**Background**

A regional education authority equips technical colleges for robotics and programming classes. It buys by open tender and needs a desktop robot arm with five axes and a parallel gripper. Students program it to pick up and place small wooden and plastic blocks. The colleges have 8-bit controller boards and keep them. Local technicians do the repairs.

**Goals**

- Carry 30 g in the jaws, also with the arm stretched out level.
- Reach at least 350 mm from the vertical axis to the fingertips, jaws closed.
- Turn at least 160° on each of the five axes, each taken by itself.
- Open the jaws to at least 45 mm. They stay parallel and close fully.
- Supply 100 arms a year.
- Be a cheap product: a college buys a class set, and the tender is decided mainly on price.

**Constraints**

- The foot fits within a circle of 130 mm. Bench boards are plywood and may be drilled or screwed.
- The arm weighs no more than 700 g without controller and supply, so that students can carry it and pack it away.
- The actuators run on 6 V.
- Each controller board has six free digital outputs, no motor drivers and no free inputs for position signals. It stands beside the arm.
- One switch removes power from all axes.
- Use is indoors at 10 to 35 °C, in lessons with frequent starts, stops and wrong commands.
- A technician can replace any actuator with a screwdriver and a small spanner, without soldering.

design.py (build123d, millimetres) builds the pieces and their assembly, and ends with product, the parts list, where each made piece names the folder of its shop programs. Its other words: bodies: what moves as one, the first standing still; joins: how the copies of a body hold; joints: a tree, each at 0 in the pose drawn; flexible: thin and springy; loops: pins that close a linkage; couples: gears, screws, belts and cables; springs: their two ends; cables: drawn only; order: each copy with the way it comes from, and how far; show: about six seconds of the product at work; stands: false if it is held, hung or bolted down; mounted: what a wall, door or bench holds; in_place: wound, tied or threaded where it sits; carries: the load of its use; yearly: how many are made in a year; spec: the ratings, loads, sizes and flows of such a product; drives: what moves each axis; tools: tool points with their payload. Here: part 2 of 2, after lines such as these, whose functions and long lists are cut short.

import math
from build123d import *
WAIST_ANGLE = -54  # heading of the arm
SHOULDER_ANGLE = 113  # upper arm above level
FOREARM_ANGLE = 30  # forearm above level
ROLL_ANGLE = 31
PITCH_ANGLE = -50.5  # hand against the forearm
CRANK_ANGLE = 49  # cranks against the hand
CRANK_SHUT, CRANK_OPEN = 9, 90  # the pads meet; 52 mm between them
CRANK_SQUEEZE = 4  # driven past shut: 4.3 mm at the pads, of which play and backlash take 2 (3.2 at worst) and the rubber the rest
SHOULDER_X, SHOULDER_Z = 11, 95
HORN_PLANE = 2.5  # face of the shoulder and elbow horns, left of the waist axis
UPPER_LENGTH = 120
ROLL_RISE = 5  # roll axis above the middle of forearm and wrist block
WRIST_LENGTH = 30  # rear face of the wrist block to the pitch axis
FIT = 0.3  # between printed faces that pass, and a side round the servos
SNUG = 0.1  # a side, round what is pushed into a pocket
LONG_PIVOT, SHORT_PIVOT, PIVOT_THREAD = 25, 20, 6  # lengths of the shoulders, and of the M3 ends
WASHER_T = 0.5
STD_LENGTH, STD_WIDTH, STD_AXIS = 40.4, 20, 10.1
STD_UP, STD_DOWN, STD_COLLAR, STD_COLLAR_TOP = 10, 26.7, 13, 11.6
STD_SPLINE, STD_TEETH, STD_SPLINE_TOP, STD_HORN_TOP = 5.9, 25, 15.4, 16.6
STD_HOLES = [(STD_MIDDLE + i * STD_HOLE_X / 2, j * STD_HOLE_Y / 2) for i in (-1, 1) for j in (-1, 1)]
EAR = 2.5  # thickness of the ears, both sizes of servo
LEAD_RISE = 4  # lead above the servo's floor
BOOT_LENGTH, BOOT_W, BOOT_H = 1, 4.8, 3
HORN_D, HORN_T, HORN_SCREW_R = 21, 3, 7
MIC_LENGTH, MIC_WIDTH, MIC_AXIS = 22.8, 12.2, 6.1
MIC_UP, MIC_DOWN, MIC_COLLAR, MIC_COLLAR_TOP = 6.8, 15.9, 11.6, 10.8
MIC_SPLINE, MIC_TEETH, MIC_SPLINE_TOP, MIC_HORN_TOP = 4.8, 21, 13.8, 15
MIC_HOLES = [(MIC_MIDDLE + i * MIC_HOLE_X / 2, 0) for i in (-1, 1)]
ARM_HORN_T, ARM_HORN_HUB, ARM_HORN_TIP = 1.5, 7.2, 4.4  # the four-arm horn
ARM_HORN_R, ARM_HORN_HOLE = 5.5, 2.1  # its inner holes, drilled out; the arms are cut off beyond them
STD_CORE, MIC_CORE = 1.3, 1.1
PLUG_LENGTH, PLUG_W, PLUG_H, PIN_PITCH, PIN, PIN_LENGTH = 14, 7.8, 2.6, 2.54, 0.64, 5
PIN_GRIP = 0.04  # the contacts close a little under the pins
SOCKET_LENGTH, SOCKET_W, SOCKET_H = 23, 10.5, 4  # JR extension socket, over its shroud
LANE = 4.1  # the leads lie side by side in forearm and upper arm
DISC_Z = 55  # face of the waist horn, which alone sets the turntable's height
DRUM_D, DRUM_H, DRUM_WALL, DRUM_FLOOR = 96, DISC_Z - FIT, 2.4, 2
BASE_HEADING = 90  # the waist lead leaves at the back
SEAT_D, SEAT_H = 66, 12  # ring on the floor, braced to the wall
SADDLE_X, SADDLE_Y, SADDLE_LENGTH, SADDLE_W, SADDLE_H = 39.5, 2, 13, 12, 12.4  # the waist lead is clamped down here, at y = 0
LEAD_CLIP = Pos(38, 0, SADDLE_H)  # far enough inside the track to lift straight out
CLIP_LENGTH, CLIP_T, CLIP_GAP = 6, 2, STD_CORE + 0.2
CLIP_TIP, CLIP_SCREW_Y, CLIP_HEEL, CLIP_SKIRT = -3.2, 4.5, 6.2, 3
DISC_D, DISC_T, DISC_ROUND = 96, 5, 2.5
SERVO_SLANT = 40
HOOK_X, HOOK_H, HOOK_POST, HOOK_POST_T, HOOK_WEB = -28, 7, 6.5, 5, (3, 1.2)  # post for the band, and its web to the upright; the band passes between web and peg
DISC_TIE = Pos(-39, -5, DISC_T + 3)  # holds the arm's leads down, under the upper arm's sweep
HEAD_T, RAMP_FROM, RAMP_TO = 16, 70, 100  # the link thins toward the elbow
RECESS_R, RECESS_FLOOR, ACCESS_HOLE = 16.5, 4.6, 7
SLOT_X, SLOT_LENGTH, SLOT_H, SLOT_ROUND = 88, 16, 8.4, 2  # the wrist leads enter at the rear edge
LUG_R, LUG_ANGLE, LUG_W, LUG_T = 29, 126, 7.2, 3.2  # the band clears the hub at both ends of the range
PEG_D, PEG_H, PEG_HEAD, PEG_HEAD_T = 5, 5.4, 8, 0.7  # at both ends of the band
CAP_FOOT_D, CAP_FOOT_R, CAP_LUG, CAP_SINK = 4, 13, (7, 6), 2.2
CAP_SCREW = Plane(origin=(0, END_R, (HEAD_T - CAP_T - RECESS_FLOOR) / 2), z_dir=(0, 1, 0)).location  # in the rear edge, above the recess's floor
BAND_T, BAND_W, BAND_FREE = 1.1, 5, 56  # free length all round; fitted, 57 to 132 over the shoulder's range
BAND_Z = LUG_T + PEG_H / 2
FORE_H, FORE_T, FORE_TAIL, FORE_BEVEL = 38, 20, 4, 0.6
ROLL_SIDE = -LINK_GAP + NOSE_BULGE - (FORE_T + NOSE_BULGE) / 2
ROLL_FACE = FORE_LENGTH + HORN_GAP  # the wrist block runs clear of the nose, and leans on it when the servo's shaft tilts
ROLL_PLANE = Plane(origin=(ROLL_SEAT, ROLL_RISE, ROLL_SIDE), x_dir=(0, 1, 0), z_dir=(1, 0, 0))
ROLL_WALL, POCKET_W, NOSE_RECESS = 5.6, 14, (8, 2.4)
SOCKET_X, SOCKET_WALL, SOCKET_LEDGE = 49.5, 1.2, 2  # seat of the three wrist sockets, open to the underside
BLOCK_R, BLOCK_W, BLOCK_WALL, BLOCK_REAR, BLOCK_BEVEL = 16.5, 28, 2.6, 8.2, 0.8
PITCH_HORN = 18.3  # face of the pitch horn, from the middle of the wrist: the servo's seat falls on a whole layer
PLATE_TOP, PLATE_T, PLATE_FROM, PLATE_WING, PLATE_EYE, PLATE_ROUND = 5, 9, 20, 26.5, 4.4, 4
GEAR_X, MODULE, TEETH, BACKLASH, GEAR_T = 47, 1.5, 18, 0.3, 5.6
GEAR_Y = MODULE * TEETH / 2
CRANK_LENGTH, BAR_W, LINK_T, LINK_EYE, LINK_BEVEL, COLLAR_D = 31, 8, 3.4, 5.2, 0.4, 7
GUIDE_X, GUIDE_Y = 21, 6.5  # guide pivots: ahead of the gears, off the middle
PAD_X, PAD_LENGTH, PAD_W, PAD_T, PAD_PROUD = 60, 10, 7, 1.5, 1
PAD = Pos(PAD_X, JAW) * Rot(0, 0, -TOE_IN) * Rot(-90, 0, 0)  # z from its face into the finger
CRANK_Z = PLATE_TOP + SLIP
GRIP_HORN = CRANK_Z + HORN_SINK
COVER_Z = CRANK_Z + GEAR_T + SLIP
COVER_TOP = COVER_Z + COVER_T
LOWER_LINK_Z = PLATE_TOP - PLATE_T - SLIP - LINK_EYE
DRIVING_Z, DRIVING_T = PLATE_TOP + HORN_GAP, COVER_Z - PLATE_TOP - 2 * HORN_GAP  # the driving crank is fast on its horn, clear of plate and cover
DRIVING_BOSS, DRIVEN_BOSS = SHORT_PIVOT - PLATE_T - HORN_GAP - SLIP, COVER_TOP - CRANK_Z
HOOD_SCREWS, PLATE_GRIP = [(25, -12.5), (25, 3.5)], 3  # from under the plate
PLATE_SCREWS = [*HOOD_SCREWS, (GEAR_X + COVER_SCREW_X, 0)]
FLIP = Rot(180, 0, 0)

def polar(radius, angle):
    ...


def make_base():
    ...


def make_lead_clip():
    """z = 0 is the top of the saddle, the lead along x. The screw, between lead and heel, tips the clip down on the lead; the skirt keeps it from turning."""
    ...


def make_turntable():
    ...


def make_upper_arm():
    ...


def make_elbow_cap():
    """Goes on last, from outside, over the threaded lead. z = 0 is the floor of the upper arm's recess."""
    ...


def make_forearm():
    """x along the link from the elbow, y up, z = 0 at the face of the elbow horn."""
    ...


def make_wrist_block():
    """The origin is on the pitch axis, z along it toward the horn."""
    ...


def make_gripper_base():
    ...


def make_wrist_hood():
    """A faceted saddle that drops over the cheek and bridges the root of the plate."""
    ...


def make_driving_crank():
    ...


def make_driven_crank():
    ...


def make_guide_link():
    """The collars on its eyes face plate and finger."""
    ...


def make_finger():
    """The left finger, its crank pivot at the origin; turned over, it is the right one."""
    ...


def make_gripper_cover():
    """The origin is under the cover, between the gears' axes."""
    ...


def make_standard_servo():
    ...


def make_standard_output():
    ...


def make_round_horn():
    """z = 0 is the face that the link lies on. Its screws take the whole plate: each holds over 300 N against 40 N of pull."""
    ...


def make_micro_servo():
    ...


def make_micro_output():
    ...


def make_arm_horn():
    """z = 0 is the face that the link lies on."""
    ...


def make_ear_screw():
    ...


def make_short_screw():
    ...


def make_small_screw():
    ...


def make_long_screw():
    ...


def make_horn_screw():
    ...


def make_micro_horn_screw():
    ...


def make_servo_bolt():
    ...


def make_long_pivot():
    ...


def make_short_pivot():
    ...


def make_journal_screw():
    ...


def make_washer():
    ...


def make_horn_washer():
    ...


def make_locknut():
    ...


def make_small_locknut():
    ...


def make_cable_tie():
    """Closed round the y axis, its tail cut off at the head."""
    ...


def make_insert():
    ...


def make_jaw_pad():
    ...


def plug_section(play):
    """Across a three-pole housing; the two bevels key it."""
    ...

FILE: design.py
def make_plug():
    """The wires enter at the origin and run along +x."""
    with BuildPart() as plug:
        extrude(Plane.YZ * plug_section(0), PLUG_LENGTH)
        with Locations((PLUG_LENGTH / 2, 0, PLUG_H / 2)):  # latch windows
            with GridLocations(0, PIN_PITCH, 1, 3):
                Box(2.5, 1.3, 0.8, mode=Mode.SUBTRACT)
        with Locations((PLUG_LENGTH, 0, 0)):
            with GridLocations(0, PIN_PITCH, 1, 3):
                Box(2 * PIN_LENGTH + 1, PIN - PIN_GRIP, PIN - PIN_GRIP, mode=Mode.SUBTRACT)
    return plug.part


def make_extension_socket():
    """Three pins in a shroud that takes the plug one way round only."""
    with BuildPart() as socket:
        Box(SOCKET_LENGTH, SOCKET_W, SOCKET_H, align=(Align.MIN, Align.CENTER, Align.CENTER))
        chamfer(socket.edges().filter_by(Axis.X), FIT)
        extrude(Plane.YZ.offset(PLUG_LENGTH) * plug_section(SNUG), PLUG_LENGTH, mode=Mode.SUBTRACT)
        with Locations((PLUG_LENGTH, 0, 0)):
            with GridLocations(0, PIN_PITCH, 1, 3):
                Box(2 * PIN_LENGTH, PIN, PIN)
    return socket.part


BASE = Rot(0, 0, BASE_HEADING)
TABLE = Pos(0, 0, DISC_Z) * Rot(0, 0, WAIST_ANGLE)
SHOULDER = TABLE * Pos(SHOULDER_X, HORN_PLANE, SHOULDER_Z - DISC_Z) * Rot(90, 0, 0)
UPPER = SHOULDER * Rot(0, 0, SHOULDER_ANGLE)
ELBOW = UPPER * Pos(UPPER_LENGTH, 0, 0)
FORE = ELBOW * Rot(0, 0, FOREARM_ANGLE - SHOULDER_ANGLE)
ROLL_SERVO = FORE * ROLL_PLANE.location
ROLL_HORN = ROLL_SERVO * Pos(0, 0, MIC_HORN_TOP) * Rot(0, 0, ROLL_ANGLE)
WRIST = FORE * Pos(ROLL_FACE, ROLL_RISE, ROLL_SIDE) * Rot(ROLL_ANGLE, 0, 0) * Pos(WRIST_LENGTH, -ROLL_RISE, 0)
PITCH_SERVO = WRIST * Pos(0, 0, PITCH_HORN - MIC_HORN_TOP)
CHEEK = WRIST * Pos(0, 0, PITCH_HORN) * Rot(0, 0, PITCH_ANGLE)
HAND = WRIST * Rot(0, 0, PITCH_ANGLE) * Rot(-90, 0, 0)
GRIP_SERVO = HAND * Pos(GEAR_X, GEAR_Y, GRIP_HORN - MIC_HORN_TOP) * Rot(0, 0, 90)
WAIST_SERVO = BASE * Pos(0, 0, DISC_Z - STD_HORN_TOP)
SHOULDER_SERVO = SHOULDER * Pos(0, 0, -STD_HORN_TOP) * Rot(0, 0, SERVO_SLANT)
ELBOW_SERVO = FORE * Pos(0, 0, -STD_HORN_TOP) * Rot(0, 0, 180)
SIDES = (1, -1)  # left, right
CRANKS = [HAND * Pos(GEAR_X, side * GEAR_Y, 0) * Rot(0, 0, side * CRANK_ANGLE) for side in SIDES]
GUIDES = [HAND * Pos(GEAR_X + GUIDE_X, side * GUIDE_Y, 0) * Rot(0, 0, side * CRANK_ANGLE) for side in SIDES]
CRANK_ENDS = [crank * Pos(CRANK_LENGTH, 0, 0) for crank in CRANKS]
GUIDE_ENDS = [guide * Pos(CRANK_LENGTH, 0, 0) for guide in GUIDES]
FINGERS = [end * Rot(0, 0, -side * CRANK_ANGLE) * Pos(0, 0, PLATE_TOP - PLATE_T / 2) * Rot(90 - 90 * side, 0, 0) for end, side in zip(CRANK_ENDS, SIDES)]
ROUND_HORNS = [TABLE, UPPER, ELBOW]
ARM_HORNS = [ROLL_HORN, CHEEK, CRANKS[0] * Pos(0, 0, GRIP_HORN)]
HORN_WASHERS = [place * Pos(side * HORN_SCREW_R, 0, RECESS_FLOOR) for place in (UPPER, ELBOW) for side in SIDES]
ARM_HORN_SCREWS = [[horn * Rot(0, 0, 360 * k / count) * Pos(ARM_HORN_R, 0, -ARM_HORN_T) * FLIP for k in range(count)] for horn, count in zip(ARM_HORNS, (4, 4, 2))]
ROLL_BOLTS = [ROLL_SERVO * Pos(x, y) for x, y in MIC_HOLES]
LONG_PIVOTS = [place * Pos(0, 0, COVER_TOP) for place in (CRANKS[1], *GUIDES, CRANK_ENDS[1])]
SHORT_PIVOTS = [*[end * Pos(0, 0, CRANK_Z + LINK_EYE) for end in GUIDE_ENDS], CRANK_ENDS[0] * Pos(0, 0, DRIVING_Z + DRIVING_BOSS)]
NUT_SEATS = [head * Pos(0, 0, -length) * FLIP for heads, length in ((LONG_PIVOTS, LONG_PIVOT), (SHORT_PIVOTS, SHORT_PIVOT)) for head in heads]


def point(frame, x=0, y=0, z=0):
    return (frame * Pos(x, y, z)).position


def way(frame, x=0, y=0, z=0):
    return (point(frame, x, y, z) - frame.position).normalized()


BAND_FROM = point(TABLE, HOOK_X, HORN_PLANE - BAND_Z, DISC_T + HOOK_H)
BAND_TO = point(UPPER * Pos(polar(LUG_R, LUG_ANGLE)), z=BAND_Z)
BAND = Plane(origin=BAND_FROM, x_dir=way(UPPER, z=1), z_dir=BAND_TO - BAND_FROM).location


def make_band():
    """Stretched along z from the post's peg to the lug's."""
    span = (BAND_TO - BAND_FROM).length
    with BuildPart() as band:
        with BuildSketch(Plane.YZ):
            with Locations((0, span / 2)):
                SlotCenterToCenter(span, PEG_D + 2 * BAND_T, rotation=90)
                SlotCenterToCenter(span, PEG_D, rotation=90, mode=Mode.SUBTRACT)
        extrude(amount=BAND_W / 2, both=True)
    return band.part


# Six plugs lie on the table for the controller: the shoulder's far out to the left, the others behind the drum.
# The four extensions lie in a bight there, which pays out as the waist turns
BIGHT = Pos(-8, 145)
BIGHT_RADII = {"elbow": 36, "roll": 45, "pitch": 27, "grip": 18}
TIE_PLACES = {"elbow": (2, -1), "roll": (2, 2.4), "pitch": (-2, 2.4), "grip": (-2, -1)}  # x and z in the tie on the disc
PLUGS = {
    "waist": Pos(-10, 115, PLUG_H / 2) * Rot(0, 0, 90),
    "shoulder": Pos(-132, 200, PLUG_H / 2) * Rot(0, 0, 186),
    **{name: BIGHT * Pos(-radius, 0, PLUG_H / 2) * Rot(0, 0, -90) for name, radius in BIGHT_RADII.items()},
}
# The four outer leads are too short and plug into extensions: the elbow's on the disc, the wrist's into the underside of the forearm.
WRIST_LANES = {"roll": -1, "pitch": 0, "grip": 1}
LANE_Z = RECESS_FLOOR + PLUG_W / 2
PLUG_TAIL = SOCKET_LENGTH - 2 * PLUG_LENGTH - FORE_H / 2  # each plug stands 5 out of its socket
COUPLINGS = {
    "elbow": TABLE * Pos(4, -20, DISC_T + SOCKET_H / 2) * Rot(0, 0, 180),
    **{name: FORE * Pos(SOCKET_X - k * LANE, PLUG_TAIL, ROLL_SIDE) * Rot(0, 0, 90) * Rot(90, 0, 0) for name, k in WRIST_LANES.items()},
}
MATED = Pos(2 * PLUG_LENGTH, 0, 0) * Rot(0, 0, 180)

if __name__ == "__main__":
    standard, standard_output, round_horn = make_standard_servo(), make_standard_output(), make_round_horn()
    micro, micro_output, arm_horn = make_micro_servo(), make_micro_output(), make_arm_horn()
    ear_screw, small_screw, long_screw = make_ear_screw(), make_small_screw(), make_long_screw()
    horn_screw, micro_horn_screw = make_horn_screw(), make_micro_horn_screw()
    long_pivot, short_pivot, washer, locknut = make_long_pivot(), make_short_pivot(), make_washer(), make_locknut()
    link, finger, horn_washer = make_guide_link(), make_finger(), make_horn_washer()
    short_screw, servo_bolt, small_locknut, pad = make_short_screw(), make_servo_bolt(), make_small_locknut(), make_jaw_pad()
    plug, socket, tie = make_plug(), make_extension_socket(), make_cable_tie()
    assembly = Compound(children=[
        BASE * make_base(),  # Base-1
        TABLE * make_turntable(),  # Turntable-1
        UPPER * make_upper_arm(),  # Upper arm-1
        ELBOW * Pos(0, 0, RECESS_FLOOR) * make_elbow_cap(),  # Elbow cap-1
        FORE * make_forearm(),  # Forearm-1
        WRIST * make_wrist_block(),  # Wrist block-1
        HAND * make_gripper_base(),  # Gripper base-1
        HAND * make_wrist_hood(),  # Wrist hood-1
        HAND * Pos(GEAR_X, 0, COVER_Z) * make_gripper_cover(),  # Gripper cover-1
        CRANKS[0] * Pos(0, 0, DRIVING_Z) * make_driving_crank(),  # Driving crank-1
        CRANKS[1] * Pos(0, 0, CRANK_Z) * make_driven_crank(),  # Driven crank-1
        BASE * LEAD_CLIP * make_lead_clip(),  # Lead clip-1
        *[guide * level * link for guide in GUIDES for level in (Pos(0, 0, CRANK_Z + LINK_EYE) * FLIP, Pos(0, 0, LOWER_LINK_Z))],  # Guide link
        CRANKS[1] * Pos(0, 0, LOWER_LINK_Z) * link,  # Guide link-5
        *[place * finger for place in FINGERS],  # Finger
        *[place * PAD * pad for place in FINGERS],  # Jaw pad
        *[place * standard for place in (WAIST_SERVO, SHOULDER_SERVO, ELBOW_SERVO)],  # Standard servo
        *[place * Pos(0, 0, -STD_HORN_TOP) * standard_output for place in ROUND_HORNS],  # Standard servo output
        *[place * round_horn for place in ROUND_HORNS],  # Round horn
        *[place * horn_screw for place in ROUND_HORNS],  # Horn screw
        *[place * micro for place in (ROLL_SERVO, PITCH_SERVO)],  # Micro servo
        *[place * Pos(0, 0, -MIC_HORN_TOP) * micro_output for place in ARM_HORNS[:2]],  # Micro servo output
        GRIP_SERVO * micro,  # Grip servo-1
        ARM_HORNS[2] * Pos(0, 0, -MIC_HORN_TOP) * micro_output,  # Grip servo output-1
        *[place * arm_horn for place in ARM_HORNS],  # Arm horn
        *[place * micro_horn_screw for place in ARM_HORNS],  # Micro horn screw
        *[WAIST_SERVO * Pos(x, y, EAR) * ear_screw for x, y in STD_HOLES],  # Ear screw
        *[servo * Pos(x, y) * FLIP * ear_screw for servo in (SHOULDER_SERVO, ELBOW_SERVO) for x, y in STD_HOLES],  # Ear screw
        *[TABLE * Pos(side * HORN_SCREW_R, 0, DISC_T) * long_screw for side in SIDES],  # Long screw
        *[seat * horn_washer for seat in HORN_WASHERS],  # Horn washer
        *[seat * Pos(0, 0, WASHER_T) * long_screw for seat in HORN_WASHERS],  # Long screw
        ELBOW * Pos(0, 0, RECESS_FLOOR) * CAP_SCREW * Pos(0, 0, -CAP_SINK) * small_screw,  # Small screw-1
        *[place * Pos(0, 0, EAR) * servo_bolt for place in ROLL_BOLTS],  # Servo bolt
        *[place * Pos(0, 0, -ROLL_WALL) * FLIP * Rot(0, 0, 30) * small_locknut for place in ROLL_BOLTS],  # Small locknut
        *[place * small_screw for place in ARM_HORN_SCREWS[0]],  # Small screw
        *[servo * Pos(x, y) * FLIP * small_screw for servo in (PITCH_SERVO, GRIP_SERVO) for x, y in MIC_HOLES],  # Small screw
        *[place * short_screw for place in ARM_HORN_SCREWS[1] + ARM_HORN_SCREWS[2]],  # Short screw
        *[HAND * Pos(x, y, PLATE_TOP - PLATE_GRIP) * FLIP * long_screw for x, y in PLATE_SCREWS],  # Long screw
        BASE * LEAD_CLIP * Pos(0, CLIP_SCREW_Y, CLIP_GAP + CLIP_T) * long_screw,  # Long screw-10
        *[head * long_pivot for head in LONG_PIVOTS],  # Long pivot
        *[head * short_pivot for head in SHORT_PIVOTS],  # Short pivot
        *[seat * washer for seat in NUT_SEATS],  # Washer
        *[seat * Pos(0, 0, WASHER_T) * locknut for seat in NUT_SEATS],  # Locknut
        CRANKS[0] * Pos(0, 0, COVER_TOP) * make_insert(),  # Insert-1
        CRANKS[0] * Pos(0, 0, COVER_TOP) * make_journal_screw(),  # Journal screw-1
        BAND * make_band(),  # Assist band-1
        TABLE * DISC_TIE * Rot(0, 0, 180) * tie,  # Cable tie-1
        *[place * plug for place in (*PLUGS.values(), *COUPLINGS.values())],  # Plug
        *[place * MATED * socket for place in COUPLINGS.values()],  # Extension socket
    ])


def copies(piece, *numbers):
    return [f"{piece}-{number}" for number in numbers]


def printed(name, finish):
    return {name: {"folder": name.lower().replace(" ", "_"), "material": "PLA", "finish": finish}}


def hinge(name, on, moves, frame, low, high):
    return {"name": name, "type": "hinge", "on": on, "moves": moves, "at": frame.position, "axis": way(frame, z=1), "range": [low, high]}


def station(body, frame, at, heading=None):
    return body, point(frame, *at), heading and way(frame, *heading)


def lead(core, start, route, end, spread=False):
    """Brown, red and orange core of a flat lead. start, end: (body, frame), the lead along x and its width along y; spread: it starts at a socket."""
    stations = [station(*start, (0, 0, 0), (1, 0, 0)), *route, station(*end, (0, 0, 0), (1, 0, 0))]
    places = [at for _, at, _ in stations]
    ways = [heading or ((places[k + 1] - at).normalized() + (at - places[k - 1]).normalized()).normalized() for k, (_, at, heading) in enumerate(stations)]
    across, wanted = [way(start[1], y=1)], way(end[1], y=1)
    for before, after in zip(ways, ways[1:]):  # the ribbon follows its bends, and twists evenly to meet the plug
        across.append(across[-1] - (before + after) * (across[-1].dot(after) / (1 + before.dot(after))))
    twist = math.degrees(math.atan2(across[-1].cross(wanted).dot(ways[-1]), across[-1].dot(wanted)))
    across = [side.rotate(Axis((0, 0, 0), ways[k]), twist * k / (len(ways) - 1)) for k, side in enumerate(across)]
    pitches = [PIN_PITCH if spread else core, *[core] * len(route), PIN_PITCH]
    return [{"d": core, "finish": colour, "through": [[on, at + side * (pitch * k), heading] for (on, at, _), side, pitch, heading in zip(stations, across, pitches, ways)]}
            for k, colour in zip((-1, 0, 1), ("#5a2c1c plastic", "#c8321c plastic", "#ee7a22 plastic"))]


def route(body, frame, *places):
    """Stations on one body; a place of six numbers gives the heading too."""
    return [station(body, frame, place[:3], place[3:] or None) for place in places]


def to_table(name):
    """Through the tie on the disc, in an arch behind the upright, and down into the bight."""
    (x, z), radius = TIE_PLACES[name], BIGHT_RADII[name]
    return [
        *route("turntable", TABLE * DISC_TIE, (x, 0, z, 0, 1, 0), (1.1 * x - 6, 14 - z, z + 4), (1.2 * x - 20, 14 - 1.2 * z, z + 27), (1.4 * x - 24, 38 + 1.4 * z, 1.4 * z + 29)),
        *route("base", BIGHT, (0.6 * radius, -33, 30), (radius, 0, 3, 0, 1, 0), (0, radius, 2.4, -1, 0, 0)),
    ]


def wrist_lead(name, body, servo, loop):
    """A micro servo's lead, in a loop to its socket; and the extension, over the elbow, down the upper arm, out of the mouth and round the turntable."""
    lane, coupling = LANE * WRIST_LANES[name], COUPLINGS[name]
    extension = [
        *route("forearm", FORE, (SOCKET_X - lane, FORE_H / 2 - 2, ROLL_SIDE, 0, 1, 0), (38 - lane / 2, 31 - lane, lane - 7), (16, 35 - lane / 2, lane - 3)),
        *route("upper arm", UPPER, (129, 26, 15 + lane), (107, 34 - lane / 2, 12 + lane), (SLOT_X + 1 + lane, 16, LANE_Z, 0, -1, 0), (SLOT_X - 11, LANE / 2 - lane, LANE_Z, -1, 0, 0),
               (22, LANE / 2 - lane, LANE_Z, -1, 0, 0), (4, -lane, 19)),
        *route("turntable", TABLE, (-2 + lane, -30 - lane / 2, 23 - lane / 2), (-18, -30 - lane, 16 - lane / 2), (-35 - lane, -22 - lane / 2, 18 - lane / 2)),
    ]
    return [
        *lead(MIC_CORE, (body, servo * MIC_OUTLET), loop, ("forearm", coupling)),
        *lead(MIC_CORE, ("forearm", coupling * EXTENDED), extension + to_table(name), ("base", PLUGS[name]), spread=True),
    ]


# Each lead is as long as its way and the joints' whole ranges need. As sold the servos' leads are about 330 and 250 mm, the
# extensions 500 and 1000: the shop cuts them to length and crimps the plugs on again
STD_OUTLET = Pos(STD_AXIS + BOOT_LENGTH, 0, LEAD_RISE - STD_DOWN)
MIC_OUTLET = Pos(MIC_AXIS, 0, LEAD_RISE - MIC_DOWN)
EXTENDED = Pos(2 * PLUG_LENGTH, 0, 0)
ON_SADDLE = SADDLE_H + STD_CORE / 2 + 0.1
leads = [
    *lead(STD_CORE, ("base", WAIST_SERVO * STD_OUTLET), route("base", BASE, (SEAT_D / 2 - 1, 0, ON_SADDLE, 1, 0, 0), (DRUM_D / 2, 0, ON_SADDLE, 1, 0, 0), (85, 6, 3)), ("base", PLUGS["waist"])),
    *lead(STD_CORE, ("turntable", SHOULDER_SERVO * STD_OUTLET), [
        *route("turntable", SHOULDER, (11, 18, -36), (-4, 20, -32), (-32, -3, -29)),
        *route("turntable", TABLE, (-52, 30, 12)),
        *route("base", Pos(), (-30, 120, 38), (-66, 182, 23), (-104, 201, 5)),
    ], ("base", PLUGS["shoulder"])),
    *lead(STD_CORE, ("forearm", ELBOW_SERVO * STD_OUTLET), [
        *route("forearm", FORE, (-26, -1, -34)),
        *route("upper arm", UPPER, (87, 27, -10), (83, 26, 13), (101, 5, 21)),
        *route("upper arm", ELBOW, (-8, 2, 25), (0, 0, HEAD_T + 1, 0, 0, -1), (-8, -2, LANE_Z + 0.5, -1, -0.3, 0), (-26, -1.5 * LANE, LANE_Z, -1, 0, 0)),
        *route("upper arm", UPPER, (22, -1.5 * LANE, LANE_Z, -1, 0, 0), (4, -8, 13), (-7, -8, 21)),
        *route("turntable", TABLE, (18, -24, 12)),
    ], ("turntable", COUPLINGS["elbow"])),
    *lead(STD_CORE, ("turntable", COUPLINGS["elbow"] * EXTENDED), to_table("elbow"), ("base", PLUGS["elbow"]), spread=True),
    *wrist_lead("roll", "forearm", ROLL_SERVO, route("forearm", FORE, (63, 16, ROLL_SIDE, 0.2, 1, 0), (59.5, 20, ROLL_SIDE, -1, 0, 0), (56, 16.2, ROLL_SIDE, 0, -1, 0), (57.9, 6, ROLL_SIDE, 0, -1, 0),
                                                     (57.9, -12, ROLL_SIDE, 0, -1, 0), (61, -24, ROLL_SIDE, 0, -1, 0), (57, -28.2, ROLL_SIDE, -1, 0, 0))),
    *wrist_lead("pitch", "wrist", PITCH_SERVO, [*route("wrist", WRIST, (11.5, 0, -BLOCK_W / 2, 0, 0, -1), (13, -2, -25), (6, -16, -34), (-5, -29, -23)),
                                                *route("forearm", FORE, (80, -31, -10), (57, -31.5, ROLL_SIDE, -1, 0, 0))]),
    *wrist_lead("grip", "hand", GRIP_SERVO, [*route("hand", HAND, (45, 44, -24), (26, 53, -35)), *route("wrist", WRIST, (-6, -47, -19)),
                                             *route("forearm", FORE, (78, -44, -2), (55, -35.5, ROLL_SIDE, -1, 0.2, 0))]),
]


def put(names, frame, x=0, y=0, z=0, travel=40):
    return {"put": names, "from": way(frame, x, y, z), "travel": travel}


def pivot_screw(length):
    return {"bought": f"shoulder screw 4 f9 x {length}, M3, cross-recessed pan head", "material": "steel", "finish": "zinc steel",
            "threads": [{"male": True, "d": 3, "pitch": 0.5, "from": [0, 0, -length], "to": [0, 0, -length - PIVOT_THREAD]}]}


def servo(size, number):
    return [f"{size} servo-{number}", f"{size} servo output-{number}"]


BLUE, WHITE = "#063fc4 plastic", "#f3f0e6 plastic"
STANDARD_SERVO = "hobby servo standard 55 g, metal gears, 6 V, 1.1 N m"
MICRO_SERVO = "hobby servo micro 13 g, metal gears, 0.22 N m at 6 V"
LIGHT_SERVO = "hobby servo micro 9 g, nylon gears, 6 V, 0.16 N m"
PAYLOAD = 0.03
SHUT, OPEN = CRANK_SHUT - CRANK_SQUEEZE - CRANK_ANGLE, CRANK_OPEN - CRANK_ANGLE
LEVELS = ("upper", "lower")
ELBOW_BEND = FOREARM_ANGLE - SHOULDER_ANGLE

# Hobby servos are sold by their stall torque (peak) and free speed; half of stall is taken as rated. Level and loaded, the
# shoulder is asked for 0.67 N m, of which the band takes 0.26 (10.5 N on a lever of 25 mm; 0.17 when it has lost a third).
# Roll and pitch hold up to 0.10 N m. The waist's track shares the arm's tilt with up to 15 N, and then drags with 0.1 N m.
# The gripper presses with 2.6 N a jaw at stall and 1.3 N at its rating. Without power the arm sags: it has no brakes.
drives = [
    *[{"joint": joint, "by": servo("Standard", k), "rated": 0.55, "peak": 1.1, "speed": 350} for k, joint in enumerate(("waist", "shoulder", "elbow"), 1)],
    *[{"joint": joint, "by": servo("Micro", k), "rated": 0.11, "peak": 0.22, "speed": 600} for k, joint in enumerate(("roll", "pitch"), 1)],
    {"joint": "grip", "by": servo("Grip", 1), "rated": 0.08, "peak": 0.16, "speed": 500},
]
MICRO_THREAD = [{"male": False, "d": 2, "pitch": 0.4, "from": [0, 0, MIC_SPLINE_TOP], "to": [0, 0, MIC_SPLINE_TOP - 4.5]}]

product = {
    "name": "Printed desktop robot arm",
    "yearly": 100,
    "pieces": {
        **printed("Base", WHITE),
        **printed("Turntable", BLUE),
        **printed("Upper arm", BLUE),
        **printed("Elbow cap", BLUE),
        **printed("Forearm", BLUE),
        **printed("Wrist block", BLUE),
        **printed("Wrist hood", BLUE),
        **printed("Gripper base", WHITE),
        **printed("Gripper cover", WHITE),
        **printed("Driving crank", WHITE),
        **printed("Driven crank", WHITE),
        **printed("Lead clip", WHITE),
        **printed("Guide link", WHITE),
        **printed("Finger", WHITE),
        "Standard servo": {"bought": STANDARD_SERVO, "material": "PA6-GF30", "finish": "black plastic", "grams": 53.8},
        "Standard servo output": {"bought": STANDARD_SERVO, "material": "brass", "finish": "brass", "grams": 1.2,
                                  "threads": [{"male": False, "d": 3, "pitch": 0.5, "from": [0, 0, STD_SPLINE_TOP], "to": [0, 0, STD_SPLINE_TOP - 6]}]},
        "Round horn": {"bought": "round servo horn 21 mm, 25 teeth", "material": "PA6", "finish": "black plastic", "grams": 1.2},
        "Micro servo": {"bought": MICRO_SERVO, "material": "PA6-GF30", "finish": "black plastic", "grams": 12.7},
        "Micro servo output": {"bought": MICRO_SERVO, "material": "brass", "finish": "brass", "grams": 0.7, "threads": MICRO_THREAD},
        "Grip servo": {"bought": LIGHT_SERVO, "material": "PC", "finish": "#14246e plastic", "grams": 8.7},
        "Grip servo output": {"bought": LIGHT_SERVO, "material": "PA6", "finish": "white plastic", "grams": 0.3, "threads": MICRO_THREAD},
        "Arm horn": {"bought": "four-arm micro servo horn, 21 teeth, arms cut short", "material": "PA6", "finish": "white plastic", "grams": 0.3},
        "Horn screw": {"bought": "ISO7045 M3x6"},
        "Micro horn screw": {"bought": "ISO7045 M2x5"},

        "Servo bolt": {"bought": "ISO7045 M2x12"},
        "Small locknut": {"bought": "nylon-insert nut M2, 4 across flats, 2.8 high", "material": "steel", "finish": "zinc steel",
                          "threads": [{"male": False, "d": 2, "pitch": 0.4, "from": [0, 0, 0], "to": [0, 0, 2.8]}]},
        "Ear screw": {"bought": "TAPPING 3.5x13"},
        "Short screw": {"bought": "TAPPING 2x6"},
        "Small screw": {"bought": "TAPPING 2x8"},
        "Long screw": {"bought": "TAPPING 2.2x9.5"},
        "Long pivot": pivot_screw(LONG_PIVOT),
        "Short pivot": pivot_screw(SHORT_PIVOT),
        "Journal screw": {"bought": "ISO7045 M4x6", "finish": "zinc steel"},
        "Washer": {"bought": "ISO7089 M3"},
        "Horn washer": {"bought": "ISO7089 M2.5"},
        "Locknut": {"bought": "ISO10511 M3"},
        "Insert": {"bought": "INSERT M4x4"},
        "Assist band": {"bought": f"rubber band {BAND_W} x {BAND_T}, {BAND_FREE} mm round when free", "material": "rubber NR", "finish": "#2c9fc8 rubber", "grams": 0.3},
        "Jaw pad": {"bought": f"self-adhesive rubber pad {PAD_LENGTH} x {PAD_W} x {PAD_T}", "material": "rubber EPDM", "finish": "#f3f0e6 rubber", "grams": 0.1},
        "Cable tie": {"bought": "cable tie 2.5 x 100, nylon, 80 N", "material": "PA66", "finish": "black plastic", "grams": 0.2, "flexible": True},
        "Plug": {"bought": "servo plug JR, 3 poles at 2.54 mm, keyed, 3 A", "material": "PA6", "finish": "black plastic", "grams": 0.4},
        "Extension socket": {"bought": "socket of a servo extension lead JR, 3 pins at 2.54 mm in a keyed shroud, 3 A", "material": "PA6", "finish": "black plastic", "grams": 0.8},
    },
    "bodies": {
        "base": ["Base-1", "Standard servo-1", *copies("Ear screw", 1, 2, 3, 4), "Lead clip-1", "Long screw-10", *copies("Plug", *range(1, 7))],
        "turntable": ["Turntable-1", "Standard servo output-1", "Round horn-1", "Horn screw-1", "Standard servo-2", *copies("Ear screw", 5, 6, 7, 8), *copies("Long screw", 1, 2),
                      "Assist band-1", "Cable tie-1", "Plug-7", "Extension socket-1"],
        "upper arm": ["Upper arm-1", "Elbow cap-1", *copies("Standard servo output", 2, 3), *copies("Round horn", 2, 3), *copies("Horn screw", 2, 3), *copies("Horn washer", 1, 2, 3, 4),
                      *copies("Long screw", 3, 4, 5, 6), "Small screw-1"],
        "forearm": ["Forearm-1", "Standard servo-3", *copies("Ear screw", 9, 10, 11, 12), "Micro servo-1", *copies("Servo bolt", 1, 2), *copies("Small locknut", 1, 2),
                    *copies("Plug", 8, 9, 10), *copies("Extension socket", 2, 3, 4)],
        "wrist": ["Wrist block-1", "Micro servo output-1", "Arm horn-1", "Micro horn screw-1", "Micro servo-2", *copies("Small screw", *range(2, 8))],
        "hand": ["Gripper base-1", "Wrist hood-1", "Gripper cover-1", "Micro servo output-2", "Arm horn-2", "Micro horn screw-2", *copies("Short screw", 1, 2, 3, 4),
                 "Grip servo-1", *copies("Small screw", 8, 9), *copies("Long screw", 7, 8, 9), *copies("Long pivot", 1, 2, 3), *copies("Washer", 1, 2, 3), *copies("Locknut", 1, 2, 3), "Insert-1", "Journal screw-1"],
        "left crank": ["Driving crank-1", "Grip servo output-1", "Arm horn-3", "Micro horn screw-3", *copies("Short screw", 5, 6), "Short pivot-3", "Washer-7", "Locknut-7"],
        "right crank": ["Driven crank-1", "Guide link-5", "Long pivot-4", "Washer-4", "Locknut-4"],
        "left upper guide": ["Guide link-1"],
        "left lower guide": ["Guide link-2"],
        "right upper guide": ["Guide link-3"],
        "right lower guide": ["Guide link-4"],
        "left finger": ["Finger-1", "Jaw pad-1", "Short pivot-1", "Washer-5", "Locknut-5"],
        "right finger": ["Finger-2", "Jaw pad-2", "Short pivot-2", "Washer-6", "Locknut-6"],
    },
    "joints": [
        hinge("waist", "base", "turntable", TABLE, -90, 90),
        hinge("shoulder", "turntable", "upper arm", UPPER, -SHOULDER_ANGLE, 180 - SHOULDER_ANGLE),
        hinge("elbow", "upper arm", "forearm", ELBOW, -120 - ELBOW_BEND, 60 - ELBOW_BEND),
        hinge("roll", "forearm", "wrist", ROLL_HORN, -90 - ROLL_ANGLE, 90 - ROLL_ANGLE),
        hinge("pitch", "wrist", "hand", CHEEK, -90 - PITCH_ANGLE, 90 - PITCH_ANGLE),
        hinge("grip", "hand", "left crank", CRANKS[0], SHUT, OPEN),
        hinge("right gear", "hand", "right crank", CRANKS[1], -OPEN, -SHUT),
        *[hinge(f"left {level} pivot", "hand", f"left {level} guide", GUIDES[0], SHUT, OPEN) for level in LEVELS],
        *[hinge(f"right {level} pivot", "hand", f"right {level} guide", GUIDES[1], -OPEN, -SHUT) for level in LEVELS],
        hinge("left knuckle", "left crank", "left finger", CRANK_ENDS[0], -OPEN, -SHUT),
        hinge("right knuckle", "right crank", "right finger", CRANK_ENDS[1], SHUT, OPEN),
    ],
    "couples": [{"follows": "right gear", "drive": "grip", "ratio": -1, "between": ["Driven crank-1", "Driving crank-1"]}],
    "loops": [{"between": [f"{side} {level} guide", f"{side} finger"], "at": end.position, "axis": way(end, z=1)} for side, end in zip(("left", "right"), GUIDE_ENDS) for level in LEVELS],
    "springs": [{"copy": "Assist band-1", "from": ["turntable", BAND_FROM], "to": ["upper arm", BAND_TO]}],
    "drives": drives,
    "tools": [{"on": "Gripper base-1", "at": point(HAND, GEAR_X + polar(CRANK_LENGTH, CRANK_SHUT).X + PAD_X), "payload_kg": PAYLOAD}],
    # Three servo rails, A to C: 6 V, each from its own step-down module limited to 3 A, which is what cores and plugs bear and
    # what its two servos draw when both stall. The modules share one 12 V, 5 A adapter beside the arm; switching it off is the stop.
    # Each servo has its own cut-out at the rails, which opens when stall current lasts.
    # The controller (8-bit board with Bluetooth module) lies outside too and shares the ground.
    # Each servo holds its own H-bridge and potentiometer. In every lead brown is ground, red the rail, orange the 50 Hz pulse.
    #   waist    rail A  2 A stalled    Plug-1, pin D5     clamped to the saddle, through the port in the drum
    #   shoulder rail B  2 A            Plug-2, pin D6     over the upright
    #   elbow    rail C  2 A            Plug-3, pin D7     through the elbow cap and the upper arm to Plug-7 on the disc; extension
    #   roll     rail C  1 A            Plug-4, pin D8     down the pocket to Plug-8 under the forearm; extension over the elbow, through the upper arm
    #   pitch    rail A  1 A            Plug-5, pin D9     loop under the wrist to Plug-9; extension as for roll
    #   grip     rail B  0.7 A          Plug-6, pin D10    loop under the wrist to Plug-10; extension as for roll
    "cables": leads,
    "order": [
        {"put": ["Base-1"]},
        put(servo("Standard", 1), BASE, z=1, travel=60),
        put(copies("Ear screw", 1, 2, 3, 4), BASE, z=1),
        put(["Lead clip-1"], BASE, z=1),  # over the servo's lead
        put(["Long screw-10"], BASE, z=1),
        put(["Round horn-1"], BASE, z=1),
        put(["Horn screw-1"], BASE, z=1),  # the M3 horn screws and the journal screw go in with threadlocker
        put(["Turntable-1"], BASE, z=1),  # over the greased track
        put(copies("Long screw", 1, 2), BASE, z=1, travel=70),
        put(servo("Standard", 2), SHOULDER, z=-1, travel=60),
        put(copies("Ear screw", 5, 6, 7, 8), SHOULDER, z=-1, travel=60),
        {"group": "upper", "steps": [
            {"put": ["Upper arm-1"]},
            put(copies("Round horn", 2, 3), UPPER, z=-1),
            put(copies("Horn washer", 1, 2, 3, 4), UPPER, z=1),
            put(copies("Long screw", 3, 4, 5, 6), UPPER, z=1),
        ]},
        put(["@upper"], SHOULDER, z=1, travel=60),  # each link goes on the nearest tooth of its centred servo; the controller trims the rest
        put(["Horn screw-2"], SHOULDER, z=1, travel=60),
        {"put": ["Assist band-1"], "in_place": "tied"},  # a plain loop, stretched over the heads of both pegs
        {"group": "fore", "steps": [
            {"put": ["Forearm-1"]},
            put(servo("Standard", 3), FORE, z=-1),
            put(copies("Ear screw", 9, 10, 11, 12), FORE, z=-1),
            put(servo("Micro", 1), FORE, x=1),
            put(copies("Servo bolt", 1, 2), FORE, x=1),
            *[{"put": [f"Small locknut-{k}"], "path": [way(FORE, x=-1) * 4.5, way(FORE, y=side) * 30]} for k, side in ((1, -1), (2, 1))],
            *[put([f"Extension socket-{k}"], FORE, y=-1) for k in (2, 3, 4)],  # each is drawn in by its lead, up to the ledges
        ]},
        put(["@fore"], ELBOW, z=-1),
        put(["Horn screw-3"], ELBOW, z=1),
        # The extensions are fed through the slot and down the channel. The elbow's plug goes straight through the loose cap, then
        # through the open recess and down the channel; the cap follows along its lead
        put(["Elbow cap-1"], ELBOW, z=1),
        put(["Small screw-1"], ELBOW, y=1),
        {"group": "block", "steps": [
            {"put": ["Wrist block-1"]},
            put(["Arm horn-1"], WRIST, x=-1),
            put(copies("Small screw", 2, 3, 4, 5), WRIST, x=-1),
        ]},
        put(["@block"], FORE, x=1),
        put(["Micro horn screw-1"], FORE, x=1, travel=60),
        put(servo("Micro", 2), WRIST, z=-1),
        put(copies("Small screw", 6, 7), WRIST, z=-1),
        {"group": "crank", "steps": [{"put": ["Driving crank-1"]}, put(["Arm horn-3"], HAND, z=-1), put(copies("Short screw", 5, 6), HAND, z=-1)]},
        {"group": "cover", "steps": [{"put": ["Gripper cover-1"]}, put(["Insert-1"], HAND, z=1)]},
        *[{"group": f"finger {k}", "steps": [{"put": [f"Finger-{k}"]}, put([f"Jaw pad-{k}"], finger, y=-1)]} for k, finger in enumerate(FINGERS, 1)],
        {"group": "gripper", "steps": [
            {"put": ["Gripper base-1"]},
            put(["Arm horn-2"], WRIST, z=-1),
            put(copies("Short screw", 1, 2, 3, 4), WRIST, z=-1),
            put(servo("Grip", 1), HAND, z=-1),
            put(copies("Small screw", 8, 9), HAND, z=-1),
            put(["@crank"], HAND, z=1),
            put(["Micro horn screw-3"], HAND, z=1),
            put(["Driven crank-1"], HAND, z=1),
            put(copies("Guide link", 1, 3), HAND, z=1),
            put(["@cover"], HAND, z=1),
            put([*copies("Long pivot", 1, 2, 3), "Journal screw-1"], HAND, z=1),  # the three pivots dowel the cover to the plate
            put(["Long screw-9"], HAND, z=-1),
            put(copies("Guide link", 2, 4, 5), HAND, z=-1),  # each over one pivot
            put(copies("Washer", 1, 2, 3), HAND, z=-1),
            put(copies("Locknut", 1, 2, 3), HAND, z=-1),  # all pivot nuts: 0.6 N m, against the shoulder
            *[put([f"@finger {k}"], HAND, y=side) for k, side in enumerate(SIDES, 1)],
            put(["Long pivot-4", *copies("Short pivot", 1, 2, 3)], HAND, z=1),
            put(copies("Washer", 4, 5, 6, 7), HAND, z=-1),
            put(copies("Locknut", 4, 5, 6, 7), HAND, z=-1),
        ]},
        put(["@gripper"], WRIST, z=1, travel=60),
        put(["Micro horn screw-2"], WRIST, z=1),
        put(["Wrist hood-1"], HAND, z=1),
        put(copies("Long screw", 7, 8), HAND, z=-1),
        put(copies("Plug", 8, 9, 10), FORE, y=-1),
        put(["Extension socket-1"], TABLE, y=-1),
        put(["Plug-7"], COUPLINGS["elbow"], x=-1),
        {"put": ["Cable tie-1"], "in_place": "tied"},
        put(copies("Plug", *range(1, 7)), BASE, z=1),
    ],
    "joins": [
        ["Insert-1", "Gripper cover-1", "press"],
        *[[f"Plug-{len(PLUGS) + k}", f"Extension socket-{k}", "press"] for k in (1, 2, 3, 4)],  # sprung contacts, pulled apart by hand
        *[[f"Extension socket-{k}", "Forearm-1", "glue"] for k in (2, 3, 4)],  # a drop of cyanoacrylate; the ledges take the plug's push
        *[[f"Jaw pad-{k}", f"Finger-{k}", "glue"] for k in (1, 2)],
        ["Cable tie-1", "Turntable-1", "tie"],
    ],
    "show": [
        {"move": {"waist": 45, "shoulder": -25, "elbow": 0, "roll": -ROLL_ANGLE, "pitch": 0, "grip": OPEN - 3}, "seconds": 1.1},
        {"move": {"shoulder": -50, "elbow": -10, "pitch": 14}, "seconds": 0.7},
        {"move": {"grip": -27}, "seconds": 0.5},
        {"move": {"shoulder": -20, "elbow": 40, "pitch": 60}, "seconds": 0.9},
        {"move": {"waist": -55, "roll": 30}, "seconds": 1},
        {"move": {"shoulder": -50, "elbow": -10, "roll": -ROLL_ANGLE, "pitch": 14}, "seconds": 1},
        {"move": {"grip": OPEN - 3}, "seconds": 0.4},
        {"move": {"waist": 0, "shoulder": 0, "elbow": 0, "roll": 0, "pitch": 0, "grip": 0}, "seconds": 1.1},
    ],
    "carries": [{"on": copies("Finger", 1, 2), "newtons": 9.81 * PAYLOAD}],
    "stands": False,
    "mounted": ["Base-1"],  # four of the user's screws through the flange hold it to the bench
    "spec": {
        "grams": 505,
        "volts": 6,
        "loads": [{"joint": drive["joint"], "newton_metres": drive["peak"]} for drive in drives],
    },
}
